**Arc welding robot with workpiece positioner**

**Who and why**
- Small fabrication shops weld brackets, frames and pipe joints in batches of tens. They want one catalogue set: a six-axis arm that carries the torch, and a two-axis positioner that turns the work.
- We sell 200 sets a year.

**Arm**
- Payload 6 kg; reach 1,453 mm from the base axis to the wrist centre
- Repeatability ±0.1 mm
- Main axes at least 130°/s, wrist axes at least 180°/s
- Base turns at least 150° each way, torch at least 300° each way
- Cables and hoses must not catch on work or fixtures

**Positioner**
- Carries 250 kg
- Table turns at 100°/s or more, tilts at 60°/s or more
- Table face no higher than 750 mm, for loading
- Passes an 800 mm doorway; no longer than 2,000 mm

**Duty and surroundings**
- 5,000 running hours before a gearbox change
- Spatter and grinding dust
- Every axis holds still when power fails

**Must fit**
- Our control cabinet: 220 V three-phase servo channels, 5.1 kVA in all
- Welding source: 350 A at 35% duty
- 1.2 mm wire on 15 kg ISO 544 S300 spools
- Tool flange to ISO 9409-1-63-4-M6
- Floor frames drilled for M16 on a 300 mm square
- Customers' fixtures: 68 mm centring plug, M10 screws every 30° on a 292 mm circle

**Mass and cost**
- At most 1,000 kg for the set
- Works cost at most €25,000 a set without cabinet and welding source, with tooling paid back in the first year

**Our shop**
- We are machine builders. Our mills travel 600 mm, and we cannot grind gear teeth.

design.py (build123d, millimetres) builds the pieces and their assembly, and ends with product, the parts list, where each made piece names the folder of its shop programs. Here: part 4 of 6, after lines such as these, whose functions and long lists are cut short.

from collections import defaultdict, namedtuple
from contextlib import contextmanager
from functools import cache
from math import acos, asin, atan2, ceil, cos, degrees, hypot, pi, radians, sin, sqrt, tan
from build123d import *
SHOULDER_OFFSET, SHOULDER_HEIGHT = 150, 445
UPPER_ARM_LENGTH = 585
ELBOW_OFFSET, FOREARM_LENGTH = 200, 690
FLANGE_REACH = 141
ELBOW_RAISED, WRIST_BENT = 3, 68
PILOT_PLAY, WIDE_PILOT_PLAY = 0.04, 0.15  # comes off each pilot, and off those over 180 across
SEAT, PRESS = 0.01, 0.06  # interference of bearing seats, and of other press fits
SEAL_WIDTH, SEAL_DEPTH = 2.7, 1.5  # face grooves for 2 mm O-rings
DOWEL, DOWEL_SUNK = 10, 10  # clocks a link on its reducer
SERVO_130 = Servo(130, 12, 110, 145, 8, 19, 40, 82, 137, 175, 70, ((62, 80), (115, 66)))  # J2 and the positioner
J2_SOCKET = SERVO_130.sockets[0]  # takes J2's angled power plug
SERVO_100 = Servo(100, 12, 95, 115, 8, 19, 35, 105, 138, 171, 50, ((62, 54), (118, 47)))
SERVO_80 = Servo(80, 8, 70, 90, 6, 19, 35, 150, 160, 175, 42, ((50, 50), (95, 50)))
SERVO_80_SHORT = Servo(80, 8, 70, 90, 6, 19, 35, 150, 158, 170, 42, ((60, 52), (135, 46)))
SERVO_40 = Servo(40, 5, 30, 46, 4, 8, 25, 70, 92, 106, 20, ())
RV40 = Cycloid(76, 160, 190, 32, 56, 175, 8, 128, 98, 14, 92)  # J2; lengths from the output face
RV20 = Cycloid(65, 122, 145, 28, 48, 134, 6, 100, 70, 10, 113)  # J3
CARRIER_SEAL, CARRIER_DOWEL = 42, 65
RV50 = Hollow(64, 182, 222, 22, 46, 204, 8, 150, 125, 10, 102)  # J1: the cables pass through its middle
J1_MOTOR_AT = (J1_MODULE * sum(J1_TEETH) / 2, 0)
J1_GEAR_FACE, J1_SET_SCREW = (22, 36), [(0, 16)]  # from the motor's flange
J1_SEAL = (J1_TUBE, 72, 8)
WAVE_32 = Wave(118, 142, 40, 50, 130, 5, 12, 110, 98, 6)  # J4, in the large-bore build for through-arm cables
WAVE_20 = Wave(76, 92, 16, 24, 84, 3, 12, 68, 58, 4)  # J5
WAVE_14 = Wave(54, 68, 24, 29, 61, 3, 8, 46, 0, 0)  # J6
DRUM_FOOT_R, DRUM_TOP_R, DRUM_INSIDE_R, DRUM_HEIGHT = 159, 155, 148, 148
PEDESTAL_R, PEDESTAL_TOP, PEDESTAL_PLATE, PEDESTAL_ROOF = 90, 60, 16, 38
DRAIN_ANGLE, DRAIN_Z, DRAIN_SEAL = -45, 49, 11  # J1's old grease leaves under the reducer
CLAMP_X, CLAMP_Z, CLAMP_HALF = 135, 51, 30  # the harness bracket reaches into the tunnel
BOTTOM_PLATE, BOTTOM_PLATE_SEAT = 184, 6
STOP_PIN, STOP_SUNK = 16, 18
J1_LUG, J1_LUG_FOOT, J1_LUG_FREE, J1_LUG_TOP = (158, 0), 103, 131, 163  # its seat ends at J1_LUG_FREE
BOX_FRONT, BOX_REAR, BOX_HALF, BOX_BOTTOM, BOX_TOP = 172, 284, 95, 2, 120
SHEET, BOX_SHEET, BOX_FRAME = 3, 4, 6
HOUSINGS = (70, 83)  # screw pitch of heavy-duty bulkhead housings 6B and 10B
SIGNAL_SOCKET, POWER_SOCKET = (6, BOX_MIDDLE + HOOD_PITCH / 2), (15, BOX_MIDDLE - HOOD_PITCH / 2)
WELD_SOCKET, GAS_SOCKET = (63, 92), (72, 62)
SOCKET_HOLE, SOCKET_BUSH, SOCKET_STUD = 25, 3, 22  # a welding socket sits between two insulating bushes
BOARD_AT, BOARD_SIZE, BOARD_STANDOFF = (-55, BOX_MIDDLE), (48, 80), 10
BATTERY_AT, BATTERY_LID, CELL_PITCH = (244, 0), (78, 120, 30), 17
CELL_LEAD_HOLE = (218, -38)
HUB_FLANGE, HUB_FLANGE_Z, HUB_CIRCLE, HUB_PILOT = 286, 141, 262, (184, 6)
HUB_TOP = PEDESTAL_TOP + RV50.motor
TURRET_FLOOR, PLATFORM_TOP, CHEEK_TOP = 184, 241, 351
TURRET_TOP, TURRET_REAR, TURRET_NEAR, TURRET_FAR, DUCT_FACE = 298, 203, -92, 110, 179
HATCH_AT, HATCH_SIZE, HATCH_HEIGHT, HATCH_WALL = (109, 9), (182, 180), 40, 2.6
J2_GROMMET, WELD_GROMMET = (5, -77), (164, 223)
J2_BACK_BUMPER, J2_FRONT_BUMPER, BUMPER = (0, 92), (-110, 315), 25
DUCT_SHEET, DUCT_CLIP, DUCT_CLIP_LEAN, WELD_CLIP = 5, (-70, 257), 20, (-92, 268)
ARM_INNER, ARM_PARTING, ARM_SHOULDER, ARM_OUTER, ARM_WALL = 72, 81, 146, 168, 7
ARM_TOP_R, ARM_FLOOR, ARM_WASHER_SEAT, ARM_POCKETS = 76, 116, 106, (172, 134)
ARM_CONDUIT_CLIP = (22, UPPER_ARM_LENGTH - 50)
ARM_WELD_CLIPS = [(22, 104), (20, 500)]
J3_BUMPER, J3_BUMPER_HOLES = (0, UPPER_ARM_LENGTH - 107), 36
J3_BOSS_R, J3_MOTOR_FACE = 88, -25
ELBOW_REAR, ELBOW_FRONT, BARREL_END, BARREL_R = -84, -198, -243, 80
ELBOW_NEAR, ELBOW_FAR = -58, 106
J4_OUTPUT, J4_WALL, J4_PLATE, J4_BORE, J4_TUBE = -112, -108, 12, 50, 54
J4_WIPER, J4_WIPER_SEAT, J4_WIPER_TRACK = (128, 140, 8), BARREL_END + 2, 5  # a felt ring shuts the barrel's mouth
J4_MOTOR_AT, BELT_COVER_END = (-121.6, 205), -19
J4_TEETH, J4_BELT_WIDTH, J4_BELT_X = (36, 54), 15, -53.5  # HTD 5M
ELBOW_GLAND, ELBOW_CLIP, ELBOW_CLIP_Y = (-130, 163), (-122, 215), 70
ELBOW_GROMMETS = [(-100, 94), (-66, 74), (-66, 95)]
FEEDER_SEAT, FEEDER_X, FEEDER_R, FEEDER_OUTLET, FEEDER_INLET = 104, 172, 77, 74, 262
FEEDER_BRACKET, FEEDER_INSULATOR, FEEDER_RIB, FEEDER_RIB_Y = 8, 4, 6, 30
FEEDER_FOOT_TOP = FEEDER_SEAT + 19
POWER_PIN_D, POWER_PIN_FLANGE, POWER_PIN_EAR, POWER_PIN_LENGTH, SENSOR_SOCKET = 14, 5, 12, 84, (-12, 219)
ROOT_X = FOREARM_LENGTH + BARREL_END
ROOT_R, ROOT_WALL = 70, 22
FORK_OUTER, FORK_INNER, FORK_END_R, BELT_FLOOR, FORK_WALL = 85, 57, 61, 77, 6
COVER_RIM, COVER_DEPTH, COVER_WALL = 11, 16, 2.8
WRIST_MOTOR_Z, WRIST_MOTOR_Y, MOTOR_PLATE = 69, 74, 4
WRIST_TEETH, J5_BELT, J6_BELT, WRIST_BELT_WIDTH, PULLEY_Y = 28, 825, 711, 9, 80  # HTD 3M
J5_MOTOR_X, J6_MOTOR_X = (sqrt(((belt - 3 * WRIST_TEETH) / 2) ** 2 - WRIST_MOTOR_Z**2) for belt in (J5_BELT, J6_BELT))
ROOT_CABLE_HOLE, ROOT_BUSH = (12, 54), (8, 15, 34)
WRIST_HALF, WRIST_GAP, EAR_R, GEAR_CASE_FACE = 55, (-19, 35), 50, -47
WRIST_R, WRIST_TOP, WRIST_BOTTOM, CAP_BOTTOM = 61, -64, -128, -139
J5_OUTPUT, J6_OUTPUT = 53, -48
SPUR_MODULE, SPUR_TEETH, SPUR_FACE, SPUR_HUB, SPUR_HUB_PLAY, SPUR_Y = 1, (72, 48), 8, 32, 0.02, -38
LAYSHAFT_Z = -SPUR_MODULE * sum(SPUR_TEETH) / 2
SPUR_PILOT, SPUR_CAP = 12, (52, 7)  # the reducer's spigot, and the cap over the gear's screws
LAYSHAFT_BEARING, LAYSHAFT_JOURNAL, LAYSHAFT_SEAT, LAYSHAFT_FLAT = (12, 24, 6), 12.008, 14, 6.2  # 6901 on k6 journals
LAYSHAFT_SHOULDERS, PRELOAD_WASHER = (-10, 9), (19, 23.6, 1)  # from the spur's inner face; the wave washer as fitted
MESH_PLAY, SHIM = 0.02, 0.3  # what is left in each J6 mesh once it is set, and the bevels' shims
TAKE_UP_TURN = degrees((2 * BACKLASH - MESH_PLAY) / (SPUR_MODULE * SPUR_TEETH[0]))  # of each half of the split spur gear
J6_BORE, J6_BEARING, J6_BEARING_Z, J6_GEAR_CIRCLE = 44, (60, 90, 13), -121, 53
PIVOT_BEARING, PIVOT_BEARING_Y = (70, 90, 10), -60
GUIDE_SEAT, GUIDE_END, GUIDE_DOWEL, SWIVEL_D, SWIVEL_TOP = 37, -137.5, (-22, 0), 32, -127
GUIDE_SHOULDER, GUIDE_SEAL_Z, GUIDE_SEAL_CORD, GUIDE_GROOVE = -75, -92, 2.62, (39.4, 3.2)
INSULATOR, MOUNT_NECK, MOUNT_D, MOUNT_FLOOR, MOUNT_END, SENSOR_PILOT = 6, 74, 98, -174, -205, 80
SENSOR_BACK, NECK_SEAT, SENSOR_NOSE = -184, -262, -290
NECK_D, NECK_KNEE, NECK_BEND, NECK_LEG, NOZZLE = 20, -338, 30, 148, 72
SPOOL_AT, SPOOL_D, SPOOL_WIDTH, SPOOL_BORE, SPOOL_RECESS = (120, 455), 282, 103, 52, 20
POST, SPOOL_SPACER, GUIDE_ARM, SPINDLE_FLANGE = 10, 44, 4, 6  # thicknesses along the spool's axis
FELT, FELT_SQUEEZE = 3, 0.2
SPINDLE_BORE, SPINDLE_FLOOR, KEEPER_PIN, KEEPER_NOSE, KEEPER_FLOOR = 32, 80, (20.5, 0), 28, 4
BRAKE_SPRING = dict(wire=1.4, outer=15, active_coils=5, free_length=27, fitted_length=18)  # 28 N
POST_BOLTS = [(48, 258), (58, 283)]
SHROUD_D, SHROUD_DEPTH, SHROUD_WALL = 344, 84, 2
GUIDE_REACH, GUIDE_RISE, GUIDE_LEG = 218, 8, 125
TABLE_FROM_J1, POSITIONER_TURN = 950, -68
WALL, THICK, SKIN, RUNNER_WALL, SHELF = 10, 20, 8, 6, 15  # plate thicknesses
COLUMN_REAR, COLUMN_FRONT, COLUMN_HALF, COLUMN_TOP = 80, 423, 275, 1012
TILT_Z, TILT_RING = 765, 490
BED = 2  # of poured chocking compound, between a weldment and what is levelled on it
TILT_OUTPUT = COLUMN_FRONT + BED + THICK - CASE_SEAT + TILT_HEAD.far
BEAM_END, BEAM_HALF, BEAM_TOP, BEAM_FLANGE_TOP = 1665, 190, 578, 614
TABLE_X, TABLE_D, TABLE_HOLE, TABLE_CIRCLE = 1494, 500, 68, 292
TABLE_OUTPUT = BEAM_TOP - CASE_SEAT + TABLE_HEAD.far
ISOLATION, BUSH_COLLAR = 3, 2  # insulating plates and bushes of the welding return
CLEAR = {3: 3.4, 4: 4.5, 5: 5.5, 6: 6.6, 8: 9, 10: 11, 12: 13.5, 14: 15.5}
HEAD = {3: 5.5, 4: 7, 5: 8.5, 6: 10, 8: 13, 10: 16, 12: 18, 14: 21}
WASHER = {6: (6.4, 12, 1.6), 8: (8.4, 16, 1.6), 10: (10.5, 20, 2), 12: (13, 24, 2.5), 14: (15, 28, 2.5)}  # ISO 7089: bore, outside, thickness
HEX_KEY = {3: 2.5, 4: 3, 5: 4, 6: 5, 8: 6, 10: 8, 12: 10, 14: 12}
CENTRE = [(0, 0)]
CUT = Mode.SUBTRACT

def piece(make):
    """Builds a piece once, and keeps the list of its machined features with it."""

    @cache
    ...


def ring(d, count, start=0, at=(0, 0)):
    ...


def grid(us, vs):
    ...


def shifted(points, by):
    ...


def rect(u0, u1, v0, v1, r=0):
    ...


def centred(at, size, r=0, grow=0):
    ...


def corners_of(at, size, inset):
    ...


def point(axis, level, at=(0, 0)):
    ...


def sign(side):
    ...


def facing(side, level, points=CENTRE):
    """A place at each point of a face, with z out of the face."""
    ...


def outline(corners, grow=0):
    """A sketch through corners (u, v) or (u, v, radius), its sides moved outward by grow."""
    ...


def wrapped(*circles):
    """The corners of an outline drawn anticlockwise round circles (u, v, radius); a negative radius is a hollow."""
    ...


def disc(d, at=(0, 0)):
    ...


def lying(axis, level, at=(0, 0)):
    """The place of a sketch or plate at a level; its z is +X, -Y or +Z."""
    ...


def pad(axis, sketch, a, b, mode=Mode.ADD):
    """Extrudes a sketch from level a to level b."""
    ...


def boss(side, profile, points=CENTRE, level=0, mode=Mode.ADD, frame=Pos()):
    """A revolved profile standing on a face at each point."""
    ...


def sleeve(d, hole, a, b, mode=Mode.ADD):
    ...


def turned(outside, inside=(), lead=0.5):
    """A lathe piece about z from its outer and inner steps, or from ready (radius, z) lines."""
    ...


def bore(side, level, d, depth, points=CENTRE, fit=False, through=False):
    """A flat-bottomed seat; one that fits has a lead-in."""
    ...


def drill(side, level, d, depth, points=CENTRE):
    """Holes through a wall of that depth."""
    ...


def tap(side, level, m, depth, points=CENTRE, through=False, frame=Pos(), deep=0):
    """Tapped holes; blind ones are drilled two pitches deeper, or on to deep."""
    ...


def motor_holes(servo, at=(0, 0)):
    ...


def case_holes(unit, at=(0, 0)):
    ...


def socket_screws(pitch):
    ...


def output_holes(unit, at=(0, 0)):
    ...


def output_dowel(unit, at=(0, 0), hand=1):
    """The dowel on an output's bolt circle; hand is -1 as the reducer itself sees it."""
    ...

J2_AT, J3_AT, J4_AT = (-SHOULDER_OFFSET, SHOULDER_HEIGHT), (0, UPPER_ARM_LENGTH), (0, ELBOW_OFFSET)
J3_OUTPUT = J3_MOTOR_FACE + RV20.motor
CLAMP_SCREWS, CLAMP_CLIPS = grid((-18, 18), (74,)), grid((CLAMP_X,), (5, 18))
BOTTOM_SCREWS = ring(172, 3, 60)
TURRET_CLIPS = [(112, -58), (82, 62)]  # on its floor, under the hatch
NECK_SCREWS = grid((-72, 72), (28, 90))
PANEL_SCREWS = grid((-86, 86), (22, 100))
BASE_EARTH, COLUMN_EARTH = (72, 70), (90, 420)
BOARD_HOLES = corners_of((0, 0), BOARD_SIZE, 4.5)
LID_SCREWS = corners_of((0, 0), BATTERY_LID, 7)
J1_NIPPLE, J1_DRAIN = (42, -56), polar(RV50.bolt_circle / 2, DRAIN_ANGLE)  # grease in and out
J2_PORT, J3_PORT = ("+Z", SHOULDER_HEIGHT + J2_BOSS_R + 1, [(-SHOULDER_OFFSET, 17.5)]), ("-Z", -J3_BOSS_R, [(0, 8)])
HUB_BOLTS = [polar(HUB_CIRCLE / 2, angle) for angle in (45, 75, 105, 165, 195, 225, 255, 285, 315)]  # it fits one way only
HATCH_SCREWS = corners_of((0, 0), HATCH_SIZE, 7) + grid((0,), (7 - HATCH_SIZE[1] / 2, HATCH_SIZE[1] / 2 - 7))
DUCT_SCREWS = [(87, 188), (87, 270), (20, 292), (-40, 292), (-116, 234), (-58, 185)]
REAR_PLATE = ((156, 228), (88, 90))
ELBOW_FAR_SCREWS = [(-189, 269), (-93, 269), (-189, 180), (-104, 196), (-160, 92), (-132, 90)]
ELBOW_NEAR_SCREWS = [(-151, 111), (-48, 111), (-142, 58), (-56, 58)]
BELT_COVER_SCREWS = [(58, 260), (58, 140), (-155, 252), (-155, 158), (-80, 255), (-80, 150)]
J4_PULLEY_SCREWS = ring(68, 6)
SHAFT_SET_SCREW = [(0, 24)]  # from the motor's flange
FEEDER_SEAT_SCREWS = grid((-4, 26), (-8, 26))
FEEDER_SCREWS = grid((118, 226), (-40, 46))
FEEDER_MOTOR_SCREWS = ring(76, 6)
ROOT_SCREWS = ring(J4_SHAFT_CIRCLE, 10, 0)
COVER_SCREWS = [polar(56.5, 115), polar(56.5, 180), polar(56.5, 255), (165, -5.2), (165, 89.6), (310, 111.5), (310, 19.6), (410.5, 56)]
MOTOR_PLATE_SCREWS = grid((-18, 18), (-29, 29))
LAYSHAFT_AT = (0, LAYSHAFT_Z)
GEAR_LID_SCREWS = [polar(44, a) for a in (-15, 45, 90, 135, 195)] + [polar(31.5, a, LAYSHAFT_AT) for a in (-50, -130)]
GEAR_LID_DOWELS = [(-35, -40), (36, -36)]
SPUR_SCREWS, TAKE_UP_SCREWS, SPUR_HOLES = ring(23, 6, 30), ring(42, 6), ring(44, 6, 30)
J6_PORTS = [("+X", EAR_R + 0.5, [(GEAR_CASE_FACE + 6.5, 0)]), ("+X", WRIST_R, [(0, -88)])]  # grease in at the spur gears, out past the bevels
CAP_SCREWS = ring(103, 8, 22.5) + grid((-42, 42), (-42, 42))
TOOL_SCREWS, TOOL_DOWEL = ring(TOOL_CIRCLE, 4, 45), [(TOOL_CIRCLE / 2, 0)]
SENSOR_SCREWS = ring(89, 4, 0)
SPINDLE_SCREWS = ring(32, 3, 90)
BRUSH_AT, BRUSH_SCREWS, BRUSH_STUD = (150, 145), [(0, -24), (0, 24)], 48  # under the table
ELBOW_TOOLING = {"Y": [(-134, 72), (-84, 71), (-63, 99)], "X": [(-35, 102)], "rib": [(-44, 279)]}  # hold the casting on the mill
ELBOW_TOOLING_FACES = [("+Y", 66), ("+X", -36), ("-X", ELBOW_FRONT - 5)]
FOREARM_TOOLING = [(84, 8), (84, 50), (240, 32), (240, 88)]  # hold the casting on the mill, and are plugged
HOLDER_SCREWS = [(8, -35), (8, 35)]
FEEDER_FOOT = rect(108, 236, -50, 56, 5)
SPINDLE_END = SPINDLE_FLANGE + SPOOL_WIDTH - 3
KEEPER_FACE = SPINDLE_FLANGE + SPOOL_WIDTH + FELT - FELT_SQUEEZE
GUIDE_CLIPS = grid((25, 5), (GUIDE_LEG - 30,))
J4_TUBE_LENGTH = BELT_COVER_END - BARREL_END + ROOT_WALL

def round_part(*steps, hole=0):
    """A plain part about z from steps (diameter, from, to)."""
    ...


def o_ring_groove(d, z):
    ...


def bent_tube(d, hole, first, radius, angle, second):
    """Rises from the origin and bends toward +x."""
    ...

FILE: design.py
@piece
def make_wire_feeder():
    foot, axis = FEEDER_SEAT + 12, [(FEEDER_X, ELBOW_OFFSET)]
    with BuildPart() as part:
        pad("Z", outline(FEEDER_FOOT), foot, FEEDER_FOOT_TOP)
        pad("Y", outline(rect(130, 214, foot + 2, 170, 4)), -30, 26)
        boss("+Y", [(0, -46), (36, -46, 5), (36, -32), (58, -32, 8), (58, 28), (0, 28)], axis)
        pad("X", outline(centred(J4_AT, (46, 54), 6)), FEEDER_OUTLET, 130)
        boss("+X", [(0, 220), (12, 220), (12, FEEDER_INLET - 12), (7, FEEDER_INLET - 12), (7, FEEDER_INLET), (0, FEEDER_INLET)], [J4_AT])
        boss("Z", [(0, 220), (8, 220), (8, 250, 3), (0, 250)], [(100, -8)])  # pressure knob
        bore("-X", FEEDER_OUTLET, POWER_PIN_D, 20, [J4_AT], fit=True)
        tap("-X", FEEDER_OUTLET, 5, 10, [(0, ELBOW_OFFSET - POWER_PIN_EAR)])
        drill("+Z", FEEDER_FOOT_TOP, 9, FEEDER_FOOT_TOP - foot, FEEDER_SCREWS)
        tap("+Y", 28, 5, 10, shifted(FEEDER_MOTOR_SCREWS, *axis))
    return part.part


@piece
def make_feeder_motor():
    with BuildPart() as part:
        boss("Z", [(0, 0), (FEEDER_R, 0, 3), (FEEDER_R, 16, 3), (FEEDER_R - 8, 18), (FEEDER_R - 10, 34, 6), (24, 35), (22, 39), (10, 39), (9, 41), (0, 41)])
        bore("+Z", 40, 12, 12, FEEDER_MOTOR_SCREWS)
        drill("+Z", 28, CLEAR[5], 28, FEEDER_MOTOR_SCREWS)
    return part.part


@piece
def make_power_pin():
    with BuildPart() as part:
        sleeve(POWER_PIN_D - PILOT_PLAY, 4, -18, POWER_PIN_LENGTH)
        pad("Z", outline(wrapped((0, 0, 8.5), (0, POWER_PIN_EAR, 5))) - disc(4), 0, POWER_PIN_FLANGE)  # its ear takes the torch cable's twist, and passes the wrist
        o_ring_groove(POWER_PIN_D, -6)
        drill("+Z", POWER_PIN_FLANGE, CLEAR[5], POWER_PIN_FLANGE, [(0, POWER_PIN_EAR)])
        pad("X", outline(centred((0, 36), (18, 22), 3)), 4, 11)  # pad for the welding cable's lug
    return part.part


@piece
def make_spool():
    r = SPOOL_D / 2
    with BuildPart() as part:
        boss("Z", [(SPOOL_BORE / 2, 0), (r, 0), (r, 4), (85, 4), (85, SPOOL_WIDTH - 4), (r, SPOOL_WIDTH - 4), (r, SPOOL_WIDTH), (72, SPOOL_WIDTH), (70, SPOOL_WIDTH - SPOOL_RECESS), (39, SPOOL_WIDTH - SPOOL_RECESS), (38, SPOOL_WIDTH), (SPOOL_BORE / 2, SPOOL_WIDTH)])
        boss("Z", rect(0, 6, 50, SPOOL_WIDTH), ring(108, 4), mode=CUT)
    return part.part


@piece
def make_wire_coil():
    return round_part((SPOOL_D - 34, 4, SPOOL_WIDTH - 4), hole=170)


@piece
def make_wire_guide():  # turns the wire up into its conduit, no tighter than the torch neck does
    with BuildPart() as part:
        bent_tube(12, 3, 40, 70, 55, 2)
    return part.part


@piece
def make_motor_plug():
    with BuildPart() as part:
        bent_tube(22, 0, 40, 16, 90, 6)
        sleeve(27, 0, 0, 22)
        sleeve(20, 0, -7, 0)
    return part.part


@piece
def make_heavy_socket(pitch):
    with BuildPart() as part:
        extrude(outline(centred((0, 0), (pitch + 10, 43), 4)), 4)
        extrude(outline(centred((0, 0), (pitch - 12, 38), 5)), 20)
        extrude(outline(centred((0, 0), (pitch - 19, 34), 3)), -9)
        boss("+Y", rect(0, 3, -25, 25), grid((-pitch / 4, pitch / 4), (12,)))  # pegs for the hood's levers
        pad("Z", outline(centred((0, 0), (pitch - 22, 30), 3)), 8, 20, CUT)
        drill("+Z", 4, CLEAR[4], 4, socket_screws(pitch))
    return part.part


@piece
def make_weld_socket():
    with BuildPart() as part:
        sleeve(26, 13, 0, 16)
        sleeve(20, 0, -SOCKET_STUD, 0)
    return part.part


@piece
def make_bush(hole, d, length, collar, thickness=BUSH_COLLAR):
    return round_part((d, -length, 0), (collar, 0, thickness), hole=hole)


@piece
def make_lock_nut():
    with BuildPart() as part:
        extrude(outline(ring(13 / cos(pi / 6), 6)) - disc(8), 6.8)
        sleeve(12, 8, 6.8, 9.2)
    return part.part


@piece
def make_nut(m, across, height, turn=0):
    with BuildPart() as part:
        extrude(outline(ring(across / cos(pi / 6), 6, turn)) - disc(m), height)
    return part.part


@piece
def make_gas_coupling():
    with BuildPart() as part:
        extrude(outline(ring(16, 6)) - disc(4), 6)
        sleeve(8, 4, -10, 20)
    return part.part


@piece
def make_cell():
    return round_part((14.5, 0, 50.5))


@piece
def make_earth_brush():
    with BuildPart() as part:
        extrude(outline(centred((0, 0), (36, 62), 4)), 6)
        extrude(outline(centred((0, 0), (36, 30), 2)), 38)
        extrude(outline(centred((0, 0), (30, 20))), TABLE_OUTPUT + THICK - BEAM_TOP)
        sleeve(16, 0, -BRUSH_STUD, 0)
        drill("+Z", 6, 9, 6, BRUSH_SCREWS)
    return part.part


def clip_eye(d, m):
    """The middle of a P-clip's loop, from its screw."""
    return Vector(d / 2 + 2.5 + HEAD[m] / 2, 0, d / 2 + 1.5)


@piece
def make_clip(d, m):
    eye = clip_eye(d, m)
    with BuildPart() as part:
        extrude(outline([(-6, -6, 3), (eye.X, -6), (eye.X, 6), (-6, 6, 3)]), 2)
        pad("Y", disc(d + 2.9, (eye.X, eye.Z)), -6, 6)
        pad("Y", disc(d, (eye.X, eye.Z)), -6, 6, CUT)
        drill("+Z", 2, CLEAR[m], 2)
    return part.part


@piece
def make_grommet(hole, d, length):
    return round_part((1.03 * d, -length, 0), (d + 4, 0, 3), hole=hole)


@piece
def make_bend_relief():  # grips at z = 0, and flares toward the moving cables
    hole, d, length = ROOT_BUSH
    with BuildPart() as part:
        boss("Z", [(hole / 2, 0), (0.515 * d, 0), (0.515 * d, length), (d / 2 - 0.5, length), (hole / 2, length / 2, 60)])
    return part.part


@piece
def make_bumper():
    with BuildPart() as part:
        boss("Z", [(0, -10), (4, -10), (4, 0), (BUMPER / 2, 0), (BUMPER / 2, BUMPER, 3), (0, BUMPER)])
    return part.part


@piece
def make_stop_sleeve(d, length):
    return round_part((d, 0, length), hole=STOP_PIN - 0.5)


@piece
def make_washer(hole, d, thickness):
    return round_part((d, 0, thickness), hole=hole)


@piece
def make_limiter(hole, length):
    return round_part((15, 0, length), hole=hole)


@piece
def make_cell_pad():
    with BuildPart() as part:
        extrude(outline(centred((0, 0), (30, 50))), 15)
    return part.part


@piece
def make_standoff():
    return round_part((4.2, 0, BOARD_STANDOFF), hole=3)


@piece
def make_dowel(d, length):
    with BuildPart() as part:
        turned([(d, 0, length)], lead=0.1 * d)
    return part.part


@piece
def make_diamond_pin():  # sets only the angle: its 1.6 lands leave 0.12 each way along x, toward the pilot
    with BuildPart() as part:
        turned([(DOWEL + SEAT, 0, DOWEL_SUNK), (DOWEL - PILOT_PLAY, DOWEL_SUNK, 2 * DOWEL_SUNK)])
        for way in (-1, 1):
            pad("Z", outline([(way * x, y) for x, y in ((0.4, -5.5), (6, -5.5), (6, 5.5), (0.4, 5.5), (4.2, 0))]), DOWEL_SUNK, 2 * DOWEL_SUNK, CUT)
    return part.part


def hex_socket(across, top, depth):
    pad("Z", outline(ring(across / cos(pi / 6), 6)), top - depth, top, CUT)


@piece
def make_cap_screw(m, length):
    with BuildPart() as part:
        boss("Z", [(0, -length), (m / 2 - 0.4, -length), (m / 2, 0.4 - length), (m / 2, 0), (HEAD[m] / 2, 0), (HEAD[m] / 2, 0.9 * m), (HEAD[m] / 2 - 0.1 * m, m), (0, m)])
        hex_socket(HEX_KEY[m], m, 0.55 * m)
    return part.part


@piece
def make_button_screw(m, length):
    with BuildPart() as part:
        boss("Z", [(0, -length), (m / 2 - 0.4, -length), (m / 2, 0.4 - length), (m / 2, 0), (0.95 * m, 0), (0.95 * m, 0.1 * m), (0.75 * m, 0.36 * m), (0.42 * m, 0.55 * m), (0, 0.55 * m)])
        hex_socket(0.5 * m + 0.5, 0.55 * m, 0.4 * m)
    return part.part


@piece
def make_set_screw(m, length):
    with BuildPart() as part:
        turned([(m, -length, 0)], lead=0.1 * m)
        hex_socket(m / 2, 0, 0.4 * length)
    return part.part


# ---------------------------------------------------------------- where each copy sits, in the order of assembly
# Screws that clamp metal go in with medium thread lock; plugs, the gear case lid, the bevel wheel and the wrist cap with liquid sealant.
FLOOR = Pos()
SHOULDER = Pos(-SHOULDER_OFFSET, 0, SHOULDER_HEIGHT)
ELBOW = SHOULDER * Pos(0, 0, UPPER_ARM_LENGTH) * Rot(0, ELBOW_RAISED, 0)
FORK = ELBOW * Pos(-FOREARM_LENGTH, 0, ELBOW_OFFSET)
WRIST = FORK * Rot(0, 90 - WRIST_BENT, 0)
NOZZLE_SEAT = WRIST * Pos(0, 0, NECK_KNEE) * Rot(0, 180 - NECK_BEND, 0) * Pos(0, 0, NECK_LEG - NOZZLE)
POSITIONER = Pos(-TABLE_FROM_J1, 0) * Rot(0, 0, POSITIONER_TURN) * Pos(-TABLE_X, 0)

PLACES, BODIES, JOINS, ORDER = defaultdict(list), defaultdict(list, base=[]), [], [[]]


def toward(place, side="+Z"):
    return [round(v, 6) for v in (place * Pos(point(side, sign(side)))).position - place.position]


def on(frame, side, level, at=(0, 0), turn=0):
    return frame * facing(side, level, [at])[0] * Rot(0, 0, turn)


def put(parts, *places, side="+Z", travel=40, join=None, **words):
    """One step: each of parts {piece: body} at each place, coming from that side of the place."""
    names = []
    for place in places:
        for name, body in parts.items():
            PLACES[name].append(place)
            names.append(f"{name}-{len(PLACES[name])}")
            BODIES[body].append(names[-1])
    if join:
        JOINS.extend([name, other, join[0]] for name in names for other in join[1:])
    ORDER[-1].append({"put": names, **(words or ({"from": toward(places[0], side), "travel": travel} if ORDER[-1] else {}))})
    return names


def screw(name, body, frame, side, level, points=CENTRE, sunk=0, **way_in):
    put({name: body}, *(frame * place for place in facing(side, level, points)), travel=int(name.rpartition("x")[2]) + 1 + sunk, **way_in)


def washered(name, m, body, frame, side, level, points, sunk=0):
    """Screws, each on a plain washer."""
    put({f"Washer M{m}": body}, *(frame * place for place in facing(side, level, points)), travel=15 + sunk)
    screw(name, body, frame, side, level + sign(side) * WASHER[m][2], points, sunk)


def dowel(body, frame, side, level, points, into):
    put({"Diamond pin": body}, *(on(frame, side, level, (u, v), degrees(atan2(v, u))) * Pos(0, 0, -DOWEL_SUNK) for u, v in points), travel=DOWEL_SUNK + 2, join=("press", into))


@contextmanager
def aside(name, frame, side, travel):
    """What is put inside is built on the bench, and then fitted as one."""
    ORDER.append([])
    yield
    steps = ORDER.pop()
    ORDER[-1] += [{"group": name, "steps": steps}, {"put": ["@" + name], "from": toward(frame, side), "travel": travel}]


def clip(d, m, length, body, place, sunk=0, **way_in):
    """A P-clip with its screw; gives the hold that it makes."""
    (name,) = put({f"Cable clip {d}": body}, place, travel=8 + sunk, **way_in)
    put({f"Button screw M{m}x{length}": body}, place * Pos(0, 0, 2), travel=length + 1 + sunk, **way_in)
    return {"by": name, "at": list((place * Pos(clip_eye(d, m))).position), "along": toward(place, "+Y")}


def grommet(name, body, place, wall, side="+Z", travel=12):  # a slit rubber bush, pushed into its hole round the cables; the slit isn't drawn
    (copy,) = put({name: body}, place, side=side, travel=travel, join=("press", wall))
    return {"by": copy, "at": list(place.position), "along": toward(place)}


def end_stop(name, body, place, casting):
    """A dowel in a polyurethane sleeve, met just past the end of the range."""
    (pin,) = put({name: body}, place * Pos(0, 0, -STOP_SUNK), travel=STOP_SUNK + 4, join=("press", casting))
    put({f"{name} sleeve": body}, place, travel=25, join=("press", pin))


def bearing(name, inner, outer, place, shaft, housing, side="+Z"):
    rings = put({f"{name} inner ring": inner, f"{name} outer ring": outer}, place, side=side, travel=45)
    JOINS.extend([[rings[0], shaft, "press"], [rings[1], housing, "press"]])


def servo(name, axis, body, place, size, gear=None, travel=110, screws=None, set_screw=SHAFT_SET_SCREW):
    """A motor with its input gear, and its four screws."""
    parts = {f"{name} motor": body, f"{name} motor rotor": f"{axis} rotor"}
    if gear:
        with aside(f"{axis} drive", place, "-Z", travel):
            put(parts, place)
            put({gear: f"{axis} rotor"}, place)
            screw("Set screw M5x6", f"{axis} rotor", place, "+Y", size.shaft / 2 + 6, set_screw)
            put({f"O-ring {size.pilot}": body}, place * Pos(0, 0, SEAL_DEPTH / 2), travel=travel)
    else:
        put(parts, place, side="-Z", travel=travel)
    screw(screws or ("Cap screw M8x25" if size.screw == 8 else "Cap screw M6x20"), body, place, "-Z", -size.flange, motor_holes(size))


def cycloid(size, axis, unit, case, carrier, place, travel, clocked=None):
    """clocked: the place of the carrier, where it stands turned in the case."""
    with aside(f"{axis} reducer", place, "+Z", travel):
        _, output = put({f"Reducer {size} case": case, f"Reducer {size} carrier": carrier}, place)
        dowel(carrier, clocked or place, "+Z", 0, output_dowel(unit, hand=-1), output)
        PLACES[f"Reducer {size} carrier"][-1] = clocked or place
        put({f"O-ring {unit.body - 3}": case}, place * Pos(0, 0, -unit.far - 5), side="-Z", travel=20)
        put({f"O-ring {CARRIER_SEAL}": carrier}, place * Pos(0, 0, -SEAL_DEPTH / 2), travel=10)
    screw("Cap screw M8x40" if unit is RV40 else "Cap screw M6x35", case, place, "+Z", -unit.near, case_holes(unit))


def grease_plug(body, frame, side, level, points):
    screw("Grease plug M8x8", body, frame, side, level - 1.5 * sign(side), points)


def strain_wave(axis, unit, case, output, place):
    put({f"{axis} circular spline": case, f"{axis} flexspline": output, f"{axis} wave generator": f"{axis} input"}, place, side="-Z", travel=50)
    if unit.bolt:
        put({f"O-ring {unit.body - 3}": case}, place * Pos(0, 0, -12), travel=20)


def sockets(power, frame, side, level, points):
    for name, pitch, at in zip(("Signal socket", power), HOUSINGS, points):
        put({name: "base"}, on(frame, side, level, at), travel=15)
        screw("Cap screw M4x10", "base", on(frame, side, level, at), "+Z", 4, socket_screws(pitch))


def current_socket(name, place, wall, **way_inside):
    put({"Socket bush": "base"}, place, travel=5)
    put({name: "base"}, place * Pos(0, 0, SOCKET_BUSH), travel=SOCKET_STUD + 1)
    put({"Socket bush": "base"}, on(place, "-Z", -wall), travel=SOCKET_STUD, **way_inside)
    put({"Socket nut": "base"}, on(place, "-Z", -wall - SOCKET_BUSH), travel=SOCKET_STUD, **way_inside)


HOLD = {}

# base
put({"Base": "base"}, FLOOR)
put({"Stop lug": "base"}, Pos(*J1_LUG), travel=50, join=("glue", "Base-1"))  # retaining compound
put({"Stop lug sleeve": "base"}, on(FLOOR, "+Z", DRUM_HEIGHT, J1_LUG), travel=20, join=("press", "Stop lug-1"))
put({"J1 guard tube": "base"}, FLOOR, travel=100)
put({f"O-ring {DRAIN_SEAL}": "base"}, Pos(*J1_DRAIN, PEDESTAL_TOP - SEAL_DEPTH / 2), travel=100)
screw("Grease plug M12x10", "base", Rot(0, 0, DRAIN_ANGLE), "+X", DRUM_FOOT_R - 1.5, [(0, DRAIN_Z)])
with aside("connector box", FLOOR, "+X", 40):
    put({"Box hood": "base"}, Pos((BOX_FRONT + BOX_REAR) / 2, 0) * Rot(0, 0, 90))
    put({"Box floor": "base"}, lying("Z", BOX_BOTTOM), side="-Z", join=("weld", "Box hood-1"))
    put({"Box front": "base"}, lying("X", BOX_FRONT), side="-Z", join=("weld", "Box hood-1"))
    put({"Box frame": "base"}, lying("X", BOX_REAR - BOX_FRAME), join=("weld", "Box hood-1"))
screw("Button screw M5x10", "base", FLOOR, "+X", BOX_FRONT + BOX_SHEET, NECK_SCREWS)
screw("Earth screw M5x10", "base", FLOOR, "+X", BOX_FRONT + BOX_SHEET, [BASE_EARTH])

# turret with the J1 drive
J1_UNIT, J1_MOTOR, J2_MOTOR = on(FLOOR, "-Z", PEDESTAL_TOP), on(FLOOR, "-Z", HUB_TOP, J1_MOTOR_AT), on(SHOULDER, "+Y", 0, turn=-90)
with aside("turret", FLOOR, "+Z", 130):
    put({"J1 hub": "turret"}, FLOOR)
    put({"Centre seal": "turret"}, on(FLOOR, "-Z", HUB_FLANGE_Z + J1_SEAL[2]), travel=50, join=("press", "J1 hub-1"))
    put({"Grease nipple": "turret"}, Pos(*J1_NIPPLE, HUB_TOP), travel=15)
    with aside("J1 reducer", J1_UNIT, "+Z", 70):
        put({"Reducer 50C case": "turret", "Reducer 50C carrier": "base", "Reducer 50C centre gear": "J1 input"}, J1_UNIT)
        dowel("base", J1_UNIT, "+Z", 0, output_dowel(RV50), "Reducer 50C carrier-1")
        put({f"O-ring {RV50.body - 3}": "turret"}, J1_UNIT * Pos(0, 0, -RV50.far - 5), side="-Z", travel=60)
    screw("Cap screw M8x40", "turret", J1_UNIT, "+Z", -RV50.near, case_holes(RV50))
    put({"Turret": "turret"}, FLOOR)
    washered("Cap screw M10x35", 10, "turret", FLOOR, "-Z", HUB_FLANGE_Z, HUB_BOLTS)
screw("Cap screw M10x35", "base", FLOOR, "-Z", PEDESTAL_TOP - PEDESTAL_PLATE, output_holes(RV50))
put({"Bottom plate": "base"}, Pos(0, 0, BOTTOM_PLATE_SEAT - SHEET), side="-Z")
screw("Button screw M4x10", "base", FLOOR, "-Z", BOTTOM_PLATE_SEAT - SHEET, BOTTOM_SCREWS)
servo("J1", "J1", "turret", J1_MOTOR, SERVO_100, "Reducer 50C input gear", 240, set_screw=J1_SET_SCREW)  # goes in, and comes out, through the hatch

# J2 and the upper arm
cycloid("40E", "J2", RV40, "turret", "upper arm", on(SHOULDER, "+Y", RV40.motor), 60)
servo("J2", "J2", "turret", J2_MOTOR, SERVO_130, "Reducer 40E input gear")
grease_plug("turret", FLOOR, *J2_PORT)
J2_PLUG = on(J2_MOTOR, "+X", J2_SOCKET[1], (0, -J2_SOCKET[0]))
put({"Motor plug": "turret"}, J2_PLUG, travel=20)
put({"Bumper": "turret"}, on(FLOOR, "+Z", TURRET_TOP, J2_BACK_BUMPER), travel=12)
end_stop("Stop pin", "turret", on(FLOOR, "+Y", 68, J2_FRONT_BUMPER), "Turret-1")
put({"Upper arm": "upper arm"}, SHOULDER, side="+Y")
washered("Cap screw M14x40", 14, "upper arm", SHOULDER, "+Y", ARM_WASHER_SEAT, output_holes(RV40))
end_stop("Stop pin", "upper arm", on(SHOULDER, "-Y", ARM_INNER, J3_BUMPER), "Upper arm-1")

# elbow with the J3 and J4 drives
J3_MOTOR, J4_MOTOR = on(ELBOW, "+Y", J3_MOTOR_FACE, turn=-90), on(ELBOW, "+X", ELBOW_REAR, J4_MOTOR_AT, -90)
J4_UNIT = on(ELBOW, "-X", J4_OUTPUT, J4_AT, 180)
J4_PULLEY = on(ELBOW, "+X", J4_OUTPUT + WAVE_32.far + 6, J4_AT)
with aside("elbow", ELBOW, "-Y", 60):
    put({"Elbow housing": "elbow"}, ELBOW)
    for side, level in ELBOW_TOOLING_FACES:
        screw("Blanking plug M8x8", "elbow", ELBOW, side, level - sign(side), ELBOW_TOOLING[side[1]])
    cycloid("20E", "J3", RV20, "elbow", "upper arm", on(ELBOW, "+Y", J3_OUTPUT), 90, on(SHOULDER, "+Y", J3_OUTPUT, J3_AT))
    grease_plug("elbow", ELBOW, *J3_PORT)
    servo("J3", "J3", "elbow", J3_MOTOR, SERVO_80, "Reducer 20E input gear", 130)
    put({"J4 motor plate": "elbow"}, ELBOW * lying("X", ELBOW_REAR))
    with aside("J4 reducer and shaft", J4_UNIT, "-Z", 190):
        strain_wave("J4", WAVE_32, "elbow", "forearm", J4_UNIT)
        put({"J4 shaft": "forearm"}, J4_UNIT)
        screw("Cap screw M6x20", "forearm", J4_UNIT, "+Z", 10, output_holes(WAVE_32), sunk=125)
    screw("Cap screw M5x35", "elbow", J4_UNIT, "-Z", -WAVE_32.far, case_holes(WAVE_32))
    put({"J4 nut plate": "elbow"}, J4_MOTOR * Pos(0, 0, J4_PLATE))
    servo("J4", "J4", "elbow", J4_MOTOR, SERVO_80_SHORT, travel=40, screws="Cap screw M6x30")
    put({"J4 motor pulley": "J4 rotor"}, J4_MOTOR)
    screw("Set screw M5x6", "J4 rotor", J4_MOTOR, "+Y", SERVO_80.shaft / 2 + 6, SHAFT_SET_SCREW, sunk=5)
    put({"J4 pulley": "J4 input"}, J4_PULLEY)
    screw("Cap screw M3x16", "J4 input", J4_PULLEY, "+Z", 12, J4_PULLEY_SCREWS)
    put({"J4 belt": "elbow"}, ELBOW * lying("X", J4_BELT_X), in_place="wound")  # an endless belt, slipped on with the motor slid in
    put({"Belt cover": "elbow"}, ELBOW, side="+X")
    screw("Cap screw M4x30", "elbow", ELBOW, "+X", ELBOW_REAR + J4_PLATE + 22, BELT_COVER_SCREWS)
washered("Cap screw M10x40", 10, "upper arm", SHOULDER, "+Y", ARM_WASHER_SEAT, output_holes(RV20, J3_AT))
screw("Grease plug M10x10", "upper arm", SHOULDER, "+Y", ARM_FLOOR, [(0, 0), J3_AT])
HOLD["high"] = clip(30, 5, 10, "upper arm", on(SHOULDER, "+Y", ARM_FLOOR, ARM_CONDUIT_CLIP, 180))
for name, at in zip(("weld low", "weld high"), ARM_WELD_CLIPS):
    HOLD[name] = clip(13, 5, 10, "upper arm", on(SHOULDER, "+Y", ARM_OUTER, at))

# forearm and wrist
put({"J4 wiper": "elbow"}, on(ELBOW, "-X", J4_WIPER_SEAT, J4_AT), join=("glue", "Elbow housing-1"))
put({"Forearm": "forearm"}, FORK, side="-X")
for side in ("-Y", "+Y"):
    screw("Blanking plug M8x8", "forearm", FORK, side, sign(side) * BELT_FLOOR, FOREARM_TOOLING)
screw("Cap screw M6x35", "forearm", FORK, "-X", ROOT_X - ROOT_WALL, ROOT_SCREWS)
put({"J4 guard tube": "forearm"}, on(ELBOW, "+X", BARREL_END - ROOT_WALL, J4_AT), travel=J4_TUBE_LENGTH + 2, join=("glue", "J4 shaft-1"))
HOLD["root"] = grommet("Bend relief bush", "forearm", on(FORK, "+X", ROOT_X - J4_WIPER_TRACK - ROOT_BUSH[2], ROOT_CABLE_HOLE), "Forearm-1", side="-Z", travel=36)  # from the motor room
SPUR, LAYSHAFT = on(WRIST, "-Y", SPUR_Y), on(WRIST, "-Y", SPUR_Y, LAYSHAFT_AT, 180 / SPUR_TEETH[1])
FIXED_HALF = SPUR * Rot(0, 0, -TAKE_UP_TURN)
FLOATING_BEARING = LAYSHAFT * Pos(0, 0, LAYSHAFT_SHOULDERS[0] - LAYSHAFT_BEARING[2])
with aside("wrist", FORK, "-X", 150):
    put({"Wrist housing": "wrist"}, WRIST)
    put({"Preload washer": "wrist"}, FLOATING_BEARING * Pos(0, 0, -PRELOAD_WASHER[2]))
    with aside("layshaft", LAYSHAFT, "+Z", 40):
        put({"J6 layshaft": "J6 layshaft"}, LAYSHAFT)
        put({"Pinion shim": "J6 layshaft"}, LAYSHAFT * Pos(0, 0, -SHIM), side="-Z")
        put({"Bevel pinion": "J6 layshaft"}, LAYSHAFT * Pos(0, 0, SPUR_Y), side="-Z", join=("glue", "J6 layshaft-1"))  # retaining compound; the flat drives
        inner, _ = put({"Layshaft bearing inner ring": "J6 layshaft", "Layshaft bearing outer ring": "wrist"}, FLOATING_BEARING, side="-Z")
        JOINS.append([inner, "J6 layshaft-1", "press"])
    with aside("split gear", SPUR, "+Z", 40):
        put({"J6 spur gear": "J6 gear"}, FIXED_HALF)
        put({"J6 take-up gear": "J6 gear"}, SPUR * Rot(0, 0, TAKE_UP_TURN), side="-Z")
    put({"Lid dowel": "wrist"}, *(on(WRIST, "-Y", GEAR_CASE_FACE + 5, at) for at in GEAR_LID_DOWELS), join=("press", "Wrist housing-1"))
    with aside("gear case lid", SPUR, "+Z", 20):
        put({"Gear case lid": "wrist"}, WRIST * lying("Y", GEAR_CASE_FACE))
        bearing("Layshaft bearing", "J6 layshaft", "wrist", LAYSHAFT * Pos(0, 0, LAYSHAFT_SHOULDERS[1]), "J6 layshaft-1", "Gear case lid-1", "-Z")
    screw("Cap screw M3x10", "wrist", WRIST, "-Y", 3.5 - WRIST_HALF, GEAR_LID_SCREWS)
    put({"Lid dowel": "wrist"}, on(WRIST, "+Z", GUIDE_SHOULDER - 3, GUIDE_DOWEL), join=("press", "Wrist housing-1"))
    with aside("cable guide", WRIST, "-Z", 70):
        put({"Wrist cable guide": "wrist"}, WRIST, join=("press", "Wrist housing-1"))
        put({"Guide seal": "wrist"}, WRIST * Pos(0, 0, GUIDE_SEAL_Z), side="-Z", travel=55)
    with aside("flange", WRIST, "-Z", 75):
        put({"Tool flange": "flange"}, WRIST)
        bearing("Flange bearing", "flange", "wrist", WRIST * Pos(0, 0, J6_BEARING_Z), "Tool flange-1", "Wrist housing-1")
        put({"Wheel shim": "flange"}, WRIST * Pos(0, 0, J6_BEARING_Z + J6_BEARING[2]))
        put({"Bevel wheel": "flange"}, on(WRIST, "-Z", LAYSHAFT_Z), side="-Z")
        screw("Cap screw M3x30", "flange", WRIST, "-Z", 7 - FLANGE_REACH, ring(J6_GEAR_CIRCLE, 8, 22.5))
    put({"Wrist cap": "wrist"}, WRIST, side="-Z")
    screw("Cap screw M4x16", "wrist", WRIST, "-Z", CAP_BOTTOM + 4, CAP_SCREWS)
    put({"Flange seal": "wrist"}, WRIST * Pos(0, 0, CAP_BOTTOM), side="-Z", join=("press", "Wrist cap-1"))
J5_UNIT, J6_UNIT = on(FORK, "-Y", J5_OUTPUT), on(WRIST, "+Y", J6_OUTPUT)
with aside("J5 reducer", J5_UNIT, "-Z", 60):
    strain_wave("J5", WAVE_20, "forearm", "wrist", J5_UNIT)
screw("Cap screw M3x16", "forearm", J5_UNIT, "-Z", -WAVE_20.far, case_holes(WAVE_20))
PLACES["J5 flexspline"] = [on(WRIST, "-Y", J5_OUTPUT)]
screw("Cap screw M4x25", "wrist", WRIST, "-Y", WRIST_GAP[1], output_holes(WAVE_20))
with aside("pivot cartridge", J6_UNIT, "-Z", 60):  # pressed together on the bench; it slides into fork and lid by hand, on the reducer's pilot
    put({"Trunnion": "wrist"}, on(WRIST, "-Y", -WRIST_HALF))
    inner, outer = put({"Pivot bearing inner ring": "wrist", "Pivot bearing outer ring": "forearm"}, on(FORK, "-Y", PIVOT_BEARING_Y))
    put({"Bearing keeper": "wrist"}, on(WRIST, "-Y", PIVOT_BEARING_Y - PIVOT_BEARING[2]))
    strain_wave("J6", WAVE_14, "wrist", "J6 gear", J6_UNIT)
    JOINS += [[inner, "Trunnion-1", "press"], [outer, "Forearm-1", "glue"], ["Trunnion-1", "J6 circular spline-1", "glue"]]  # medium retaining compound
screw("Cap screw M3x30", "wrist", J6_UNIT, "-Z", -WAVE_14.far, case_holes(WAVE_14))
# The split gear is set last, through the ear, with every shaft in its bearings and at the tightest place of a turn.
BY_EAR = [[length * v for v in toward(WRIST, side)] for side, length in (("+Y", 40), ("+Z", 80))]
screw("Cap screw M4x16", "J6 gear", SPUR, "-Z", 0, SPUR_SCREWS, path=BY_EAR)
screw("Cap screw M3x8", "J6 gear", FIXED_HALF, "-Z", 0, TAKE_UP_SCREWS, path=BY_EAR)
put({"Gear case cap": "wrist"}, on(WRIST, "+Y", WRIST_GAP[0] - SPUR_CAP[1]), travel=12, join=("press", "Wrist housing-1"))
for side, level, points in J6_PORTS:
    screw("Grease plug M6x6", "wrist", WRIST, side, level, points)
WRIST_MOTORS = {}

for axis, side, x, pivot in (("J5", "+Y", J5_MOTOR_X, FORK), ("J6", "-Y", J6_MOTOR_X, WRIST)):
    motor = WRIST_MOTORS[axis] = on(FORK, side, sign(side) * WRIST_MOTOR_Y, (x, WRIST_MOTOR_Z))
    with aside(f"{axis} drive", motor, "+Z", 125):
        put({"Wrist motor plate": "forearm"}, motor)
        put({"Wrist motor": "forearm", "Wrist motor rotor": f"{axis} rotor"}, motor, side="-Z")
        screw("Cap screw M4x10", "forearm", motor, "-Z", -SERVO_40.flange, motor_holes(SERVO_40))
    screw("Button screw M4x10", "forearm", motor, "+Z", MOTOR_PLATE, MOTOR_PLATE_SCREWS)
    for body, place in ((f"{axis} rotor", motor * Pos(0, 0, PULLEY_Y - WRIST_MOTOR_Y)), (f"{axis} input", on(pivot, side, sign(side) * PULLEY_Y))):
        with aside(f"{body} pulley", place, "+Z", 40):  # the flange is pressed on at the bench, with the pulley's back on the anvil
            (pulley,) = put({"Wrist pulley": body}, place)
            put({"Pulley flange": body}, place, join=("press", pulley))
        screw("Set screw M3x5", body, place, "+X", 8.5, [(0, 17.2)])
    put({f"{axis} belt": "forearm"}, FORK * lying("Y", sign(side) * (PULLEY_Y + 6.8) + WRIST_BELT_WIDTH / 2), in_place="wound")  # slipped on likewise
HOLD["barrel"] = clip(8, 4, 10, "elbow", on(ELBOW, "+Y", ELBOW_CLIP_Y, ELBOW_CLIP, 180))

# torch
put({"Tool dowel": "flange"}, on(WRIST, "-Z", 6 - FLANGE_REACH, *TOOL_DOWEL), join=("press", "Tool flange-1"))
put({"Insulating disc": "flange"}, WRIST * Pos(0, 0, -FLANGE_REACH), side="-Z")
put({"Torch mount": "flange"}, WRIST, side="-Z")
washered("Cap screw M6x45", 6, "flange", WRIST, "-Z", MOUNT_FLOOR, TOOL_SCREWS, sunk=20)
put({"Shock sensor": "flange", "Torch swivel": "wrist"}, WRIST, side="-Z", travel=80)
screw("Cap screw M4x16", "flange", WRIST, "-Z", MOUNT_END - 8, SENSOR_SCREWS)
put({"Neck clamp": "flange"}, WRIST, side="-Z", join=("clamp", "Shock sensor-1"))
put({"Torch neck": "flange"}, on(WRIST, "-Z", NECK_SEAT), join=("clamp", "Neck clamp-1"))
put({"Gas diffuser": "flange"}, NOZZLE_SEAT)
put({"Contact tip": "flange"}, NOZZLE_SEAT)
put({"Nozzle": "flange"}, NOZZLE_SEAT, travel=NOZZLE, join=("press", "Torch neck-1"))  # held by its own spring ring

# wire feeder and spool
POWER_PIN, SPOOL = on(ELBOW, "-X", FEEDER_OUTLET, J4_AT), on(FLOOR, "-Y", TURRET_NEAR - POST, SPOOL_AT)
GUIDE = SPOOL * Pos(0, 0, SPOOL_SPACER) * Rot(0, 0, GUIDE_RISE)
SPINDLE = SPOOL * Pos(0, 0, SPOOL_SPACER + GUIDE_ARM + SHROUD_WALL)
FEEDER_MOTOR = on(ELBOW, "+Y", 28, (FEEDER_X, ELBOW_OFFSET))
GUIDE_SEATS = [on(GUIDE, "-X", GUIDE_REACH - GUIDE_ARM, at, -90) for at in GUIDE_CLIPS]
WIRE_GUIDE = GUIDE_SEATS[0] * Plane(clip_eye(12, 4) + (0, 10, 0), x_dir=(0, 0, 1), z_dir=(0, -1, 0)).location
with aside("feeder bracket", ELBOW, "+X", 80):
    put({"Feeder bracket": "elbow"}, ELBOW * lying("Z", FEEDER_SEAT))
    put({"Feeder rib": "elbow"}, ELBOW * lying("Y", FEEDER_RIB_Y), side="-Y", join=("weld", "Feeder bracket-1"))
screw("Cap screw M6x20", "elbow", ELBOW, "+Z", FEEDER_SEAT + FEEDER_BRACKET, FEEDER_SEAT_SCREWS)
put({"Feeder insulator": "elbow"}, ELBOW * lying("Z", FEEDER_SEAT + FEEDER_BRACKET))
with aside("wire feeder", ELBOW, "+Z", 40):
    put({"Power pin": "elbow"}, POWER_PIN)
    put({f"O-ring {POWER_PIN_D - 3}": "elbow"}, POWER_PIN * Pos(0, 0, -6), side="-Z", travel=15)
    put({"Wire feeder": "elbow"}, ELBOW, side="+X", travel=22)
    screw("Cap screw M5x12", "elbow", POWER_PIN, "+Z", POWER_PIN_FLANGE, [(0, POWER_PIN_EAR)])
put({"Insulating bush M6": "elbow"}, *(on(ELBOW, "+Z", FEEDER_FOOT_TOP, at) for at in FEEDER_SCREWS))  # the feeder is at the electrode's potential
washered("Cap screw M6x25", 6, "elbow", ELBOW, "+Z", FEEDER_FOOT_TOP + BUSH_COLLAR, FEEDER_SCREWS)
put({"Wire feeder motor": "elbow"}, FEEDER_MOTOR)
screw("Cap screw M5x35", "elbow", FEEDER_MOTOR, "+Z", 28, FEEDER_MOTOR_SCREWS)
with aside("spool holder", SPOOL, "+Z", 40):
    put({"Spool post": "turret"}, lying("Y", TURRET_NEAR))
    put({"Spool spacer": "turret"}, SPOOL)
    put({"Guide arm": "turret"}, GUIDE)
    put({"Wire guide": "turret"}, WIRE_GUIDE, join=("clamp", *(clip(12, 4, 6, "turret", seat)["by"] for seat in GUIDE_SEATS)))
    put({"Spool cover": "turret"}, SPINDLE * Pos(0, 0, -SHROUD_WALL), travel=GUIDE_LEG)
    put({"Cover sleeve": "turret"}, *(on(SPINDLE, "+Z", -SHROUD_WALL, at) for at in SPINDLE_SCREWS), travel=GUIDE_LEG)
    put({"Spool spindle": "turret"}, SPINDLE, travel=GUIDE_LEG)
    screw("Cap screw M8x80", "turret", SPOOL, "-Z", -POST, SPINDLE_SCREWS)
    screw("Set screw M8x50", "turret", SPINDLE, "+Z", SPINDLE_FLOOR + 37)
    put({"Keeper pin": "turret"}, on(SPINDLE, "+Z", SPINDLE_END - 8, KEEPER_PIN), join=("press", "Spool spindle-1"))
screw("Cap screw M10x25", "turret", FLOOR, "-Y", TURRET_NEAR - POST, POST_BOLTS)
put({"Spool": "spool", "Wire coil": "spool"}, SPINDLE * Pos(0, 0, SPINDLE_FLANGE), travel=GUIDE_LEG)
KEEPER = SPINDLE * Pos(0, 0, KEEPER_FACE)
SPRING_FOOT = KEEPER * Pos(0, 0, KEEPER_FLOOR - KEEPER_NOSE)
SPRING_HEAD = SPRING_FOOT * Pos(0, 0, BRAKE_SPRING["fitted_length"])
with aside("spool keeper", KEEPER, "+Z", 40):
    put({"Spool keeper": "turret"}, KEEPER)
    put({"Brake washer": "turret"}, KEEPER * Pos(0, 0, -FELT), side="-Z", join=("glue", "Spool keeper-1"))
put({"Brake spring": "turret"}, SPRING_FOOT)
put({"Washer M8": "turret"}, SPRING_HEAD)
put({"Brake nut": "turret"}, SPRING_HEAD * Pos(0, 0, WASHER[8][2]))  # sets the drag: 0.5 N m as drawn

# cable clips, covers, sockets and batteries
with aside("harness bracket", FLOOR, "+X", 165):
    put({"Harness bracket": "base"}, FLOOR)
    HOLD["base"] = clip(25, 5, 6, "base", on(FLOOR, "-Z", CLAMP_Z, CLAMP_CLIPS[0], 90))
    HOLD["weld base"] = clip(13, 5, 6, "base", on(FLOOR, "-Z", CLAMP_Z, CLAMP_CLIPS[1], -90))
screw("Button screw M5x16", "base", FLOOR, "+X", BOX_FRONT + 2 * BOX_SHEET, CLAMP_SCREWS)
for name, at, turn, (back, inward) in zip(("floor", "weld floor"), TURRET_CLIPS, (-90, 90), ((45, 15), (20, -2))):
    HOLD[name] = clip(13, 5, 10, "turret", on(FLOOR, "+Z", TURRET_FLOOR, at, turn), path=[[0, 0, 22], [back, 0, 0], [0, inward, 0], [0, 0, 140]])
with aside("duct plate", FLOOR, "+Y", 40):
    put({"Duct plate": "turret"}, lying("Y", DUCT_FACE + DUCT_SHEET))
    HOLD["duct"] = clip(30, 5, 8, "turret", on(FLOOR, "-Y", DUCT_FACE, DUCT_CLIP, 180 + DUCT_CLIP_LEAN))
    HOLD["weld turret"] = clip(13, 5, 8, "turret", on(FLOOR, "+Y", DUCT_FACE + DUCT_SHEET, WELD_CLIP, -40))
screw("Button screw M5x10", "turret", FLOOR, "+Y", DUCT_FACE + DUCT_SHEET, DUCT_SCREWS)
put({"Turret rear plate": "turret"}, lying("Y", TURRET_FAR + SHEET), side="-Z")
screw("Button screw M5x10", "turret", FLOOR, "+Y", TURRET_FAR + SHEET, corners_of(*REAR_PLATE, 8))
HOLD["weld out"] = grommet("Grommet 15", "turret", on(FLOOR, "+Y", TURRET_FAR + SHEET, WELD_GROMMET), "Turret rear plate-1")
HOLD["J2 out"] = grommet("Narrow grommet", "turret", Pos(*J2_GROMMET, TURRET_TOP), "Turret-1")
HOLD["gland"] = grommet("Conduit gland", "elbow", on(ELBOW, "+Y", ELBOW_FAR, ELBOW_GLAND), "Elbow housing-1")
put({"Elbow near plate": "elbow"}, ELBOW * lying("Y", ELBOW_NEAR), travel=15)
screw("Button screw M4x10", "elbow", ELBOW, "-Y", ELBOW_NEAR - SHEET, ELBOW_NEAR_SCREWS)
for name, at in zip(("J4 out", "J3 out", "feeder out"), ELBOW_GROMMETS):
    HOLD[name] = grommet("Grommet 15", "elbow", on(ELBOW, "-Y", ELBOW_NEAR - SHEET, at), "Elbow near plate-1")
put({"Elbow far plate": "elbow"}, ELBOW * lying("Y", ELBOW_FAR + SHEET), side="-X", travel=70)
screw("Button screw M4x10", "elbow", ELBOW, "+Y", ELBOW_FAR + SHEET, ELBOW_FAR_SCREWS)
BATTERIES = Pos(*BATTERY_AT, BOX_TOP)
CELLS = [on(BATTERIES, "+X", -17, (k * CELL_PITCH, 10)) for k in (-1, 0, 1)]
HOLD["cells"] = grommet("Cell lead grommet", "base", Pos(*CELL_LEAD_HOLE, BOX_TOP), "Box hood-1")
put({"Battery holder": "base"}, BATTERIES)
screw("Button screw M4x10", "base", BATTERIES, "+Z", 5, HOLDER_SCREWS)
BOARD = on(FLOOR, "-X", BOX_REAR + BOX_SHEET - BOARD_STANDOFF, BOARD_AT, 180)
with aside("connector panel", FLOOR, "+X", 40):
    put({"Connector panel": "base"}, lying("X", BOX_REAR))
    put({"Standoff": "base"}, *facing("-X", BOX_REAR + BOX_SHEET, shifted(BOARD_HOLES, BOARD_AT)), side="-Z", join=("press", "Connector panel-1"))  # self-clinching
    sockets("Power socket", FLOOR, "+X", BOX_REAR + BOX_SHEET, [SIGNAL_SOCKET, POWER_SOCKET])
    current_socket("Welding socket", on(FLOOR, "+X", BOX_REAR + BOX_SHEET, WELD_SOCKET), BOX_SHEET)
    put({"Gas coupling": "base"}, on(FLOOR, "+X", BOX_REAR + BOX_SHEET, GAS_SOCKET))
    put({"Coupling nut": "base"}, on(FLOOR, "-X", BOX_REAR, GAS_SOCKET))
    put({"Battery board": "base"}, BOARD)
    screw("Cap screw M3x8", "base", BOARD, "+Z", 1.6, BOARD_HOLES)
screw("Button screw M5x10", "base", FLOOR, "+X", BOX_REAR + BOX_SHEET, PANEL_SCREWS)
put({"Backup cell": "base"}, *CELLS, side="+Y", travel=20)
with aside("battery lid", BATTERIES, "+Z", 20):
    put({"Battery lid": "base"}, BATTERIES)
    put({"Cell pad": "base"}, on(BATTERIES, "-Z", BATTERY_LID[2] - 2.5, (8, 0)), join=("glue", "Battery lid-1"))
screw("Cap screw M4x30", "base", BATTERIES, "+Z", BATTERY_LID[2] - 4, LID_SCREWS)
put({"Turret hatch": "turret"}, Pos(*HATCH_AT, TURRET_TOP))
screw("Button screw M5x10", "turret", FLOOR, "+Z", TURRET_TOP + HATCH_WALL, shifted(HATCH_SCREWS, HATCH_AT))
for name, side in (("Near forearm cover", "-Y"), ("Far forearm cover", "+Y")):
    put({name: "forearm"}, on(FORK, side, sign(side) * FORK_OUTER))
    screw("Button screw M4x10", "forearm", FORK, side, sign(side) * (FORK_OUTER + COVER_WALL), COVER_SCREWS)


# positioner: frame, upright and beam are MIG welded and painted before anything is screwed to them
# They are stress-relieved, but too large for the mill: each gearhead seat is machined apart, and it and the beam are bedded
# The table plate is set last: an indicator is swung round the tilt axis until the table's axis meets it, and stands square, within 0.1.
def weld(name, body, axis, level, side, *others):
    put({name: body}, POSITIONER * lying(axis, level), side=side, join=("weld", *others))


def bed_in(name, body, place, weldment, jacks, dowels):
    """Levels a piece on its jack screws and fills the gap under it; once that has cured, both are reamed together and dowelled."""
    screw("Jack screw M8x20", body, place, "+Z", 20 - BED, jacks)
    put({f"{name} bed": body}, place, join=("glue", weldment), in_place="poured")
    put({"Seat dowel": body}, *(on(place, "+Z", -THICK - BED / 2, at) for at in dowels), travel=44, join=("press", weldment))


def gearhead(name, unit, case, output, place, motor, screws):
    with aside(f"{name} gearhead", place, "+Z", 330):
        put({f"{name} gearhead case": case, f"{name} gearhead output": output, f"{name} centre gear": f"{name.lower()} input"}, place)
        servo("Positioner", name.lower(), case, motor, SERVO_130, f"{name} input gear", 50)
    screw(screws, case, place, "+Z", -unit.near, case_holes(unit))


TILT_SEAT, TILT_UNIT = (on(POSITIONER, "+X", x, (0, TILT_Z), -90) for x in (COLUMN_FRONT + BED, TILT_OUTPUT))
TABLE_UNIT = on(POSITIONER, "+Z", TABLE_OUTPUT, (TABLE_X, 0), 180)
DECK = TABLE_UNIT * Pos(0, 0, BEAM_TOP - THICK - TABLE_OUTPUT)
HUB_SEAT = TABLE_UNIT * Pos(0, 0, ISOLATION)
TABLE_SEAT = HUB_SEAT * Pos(0, 0, THICK)
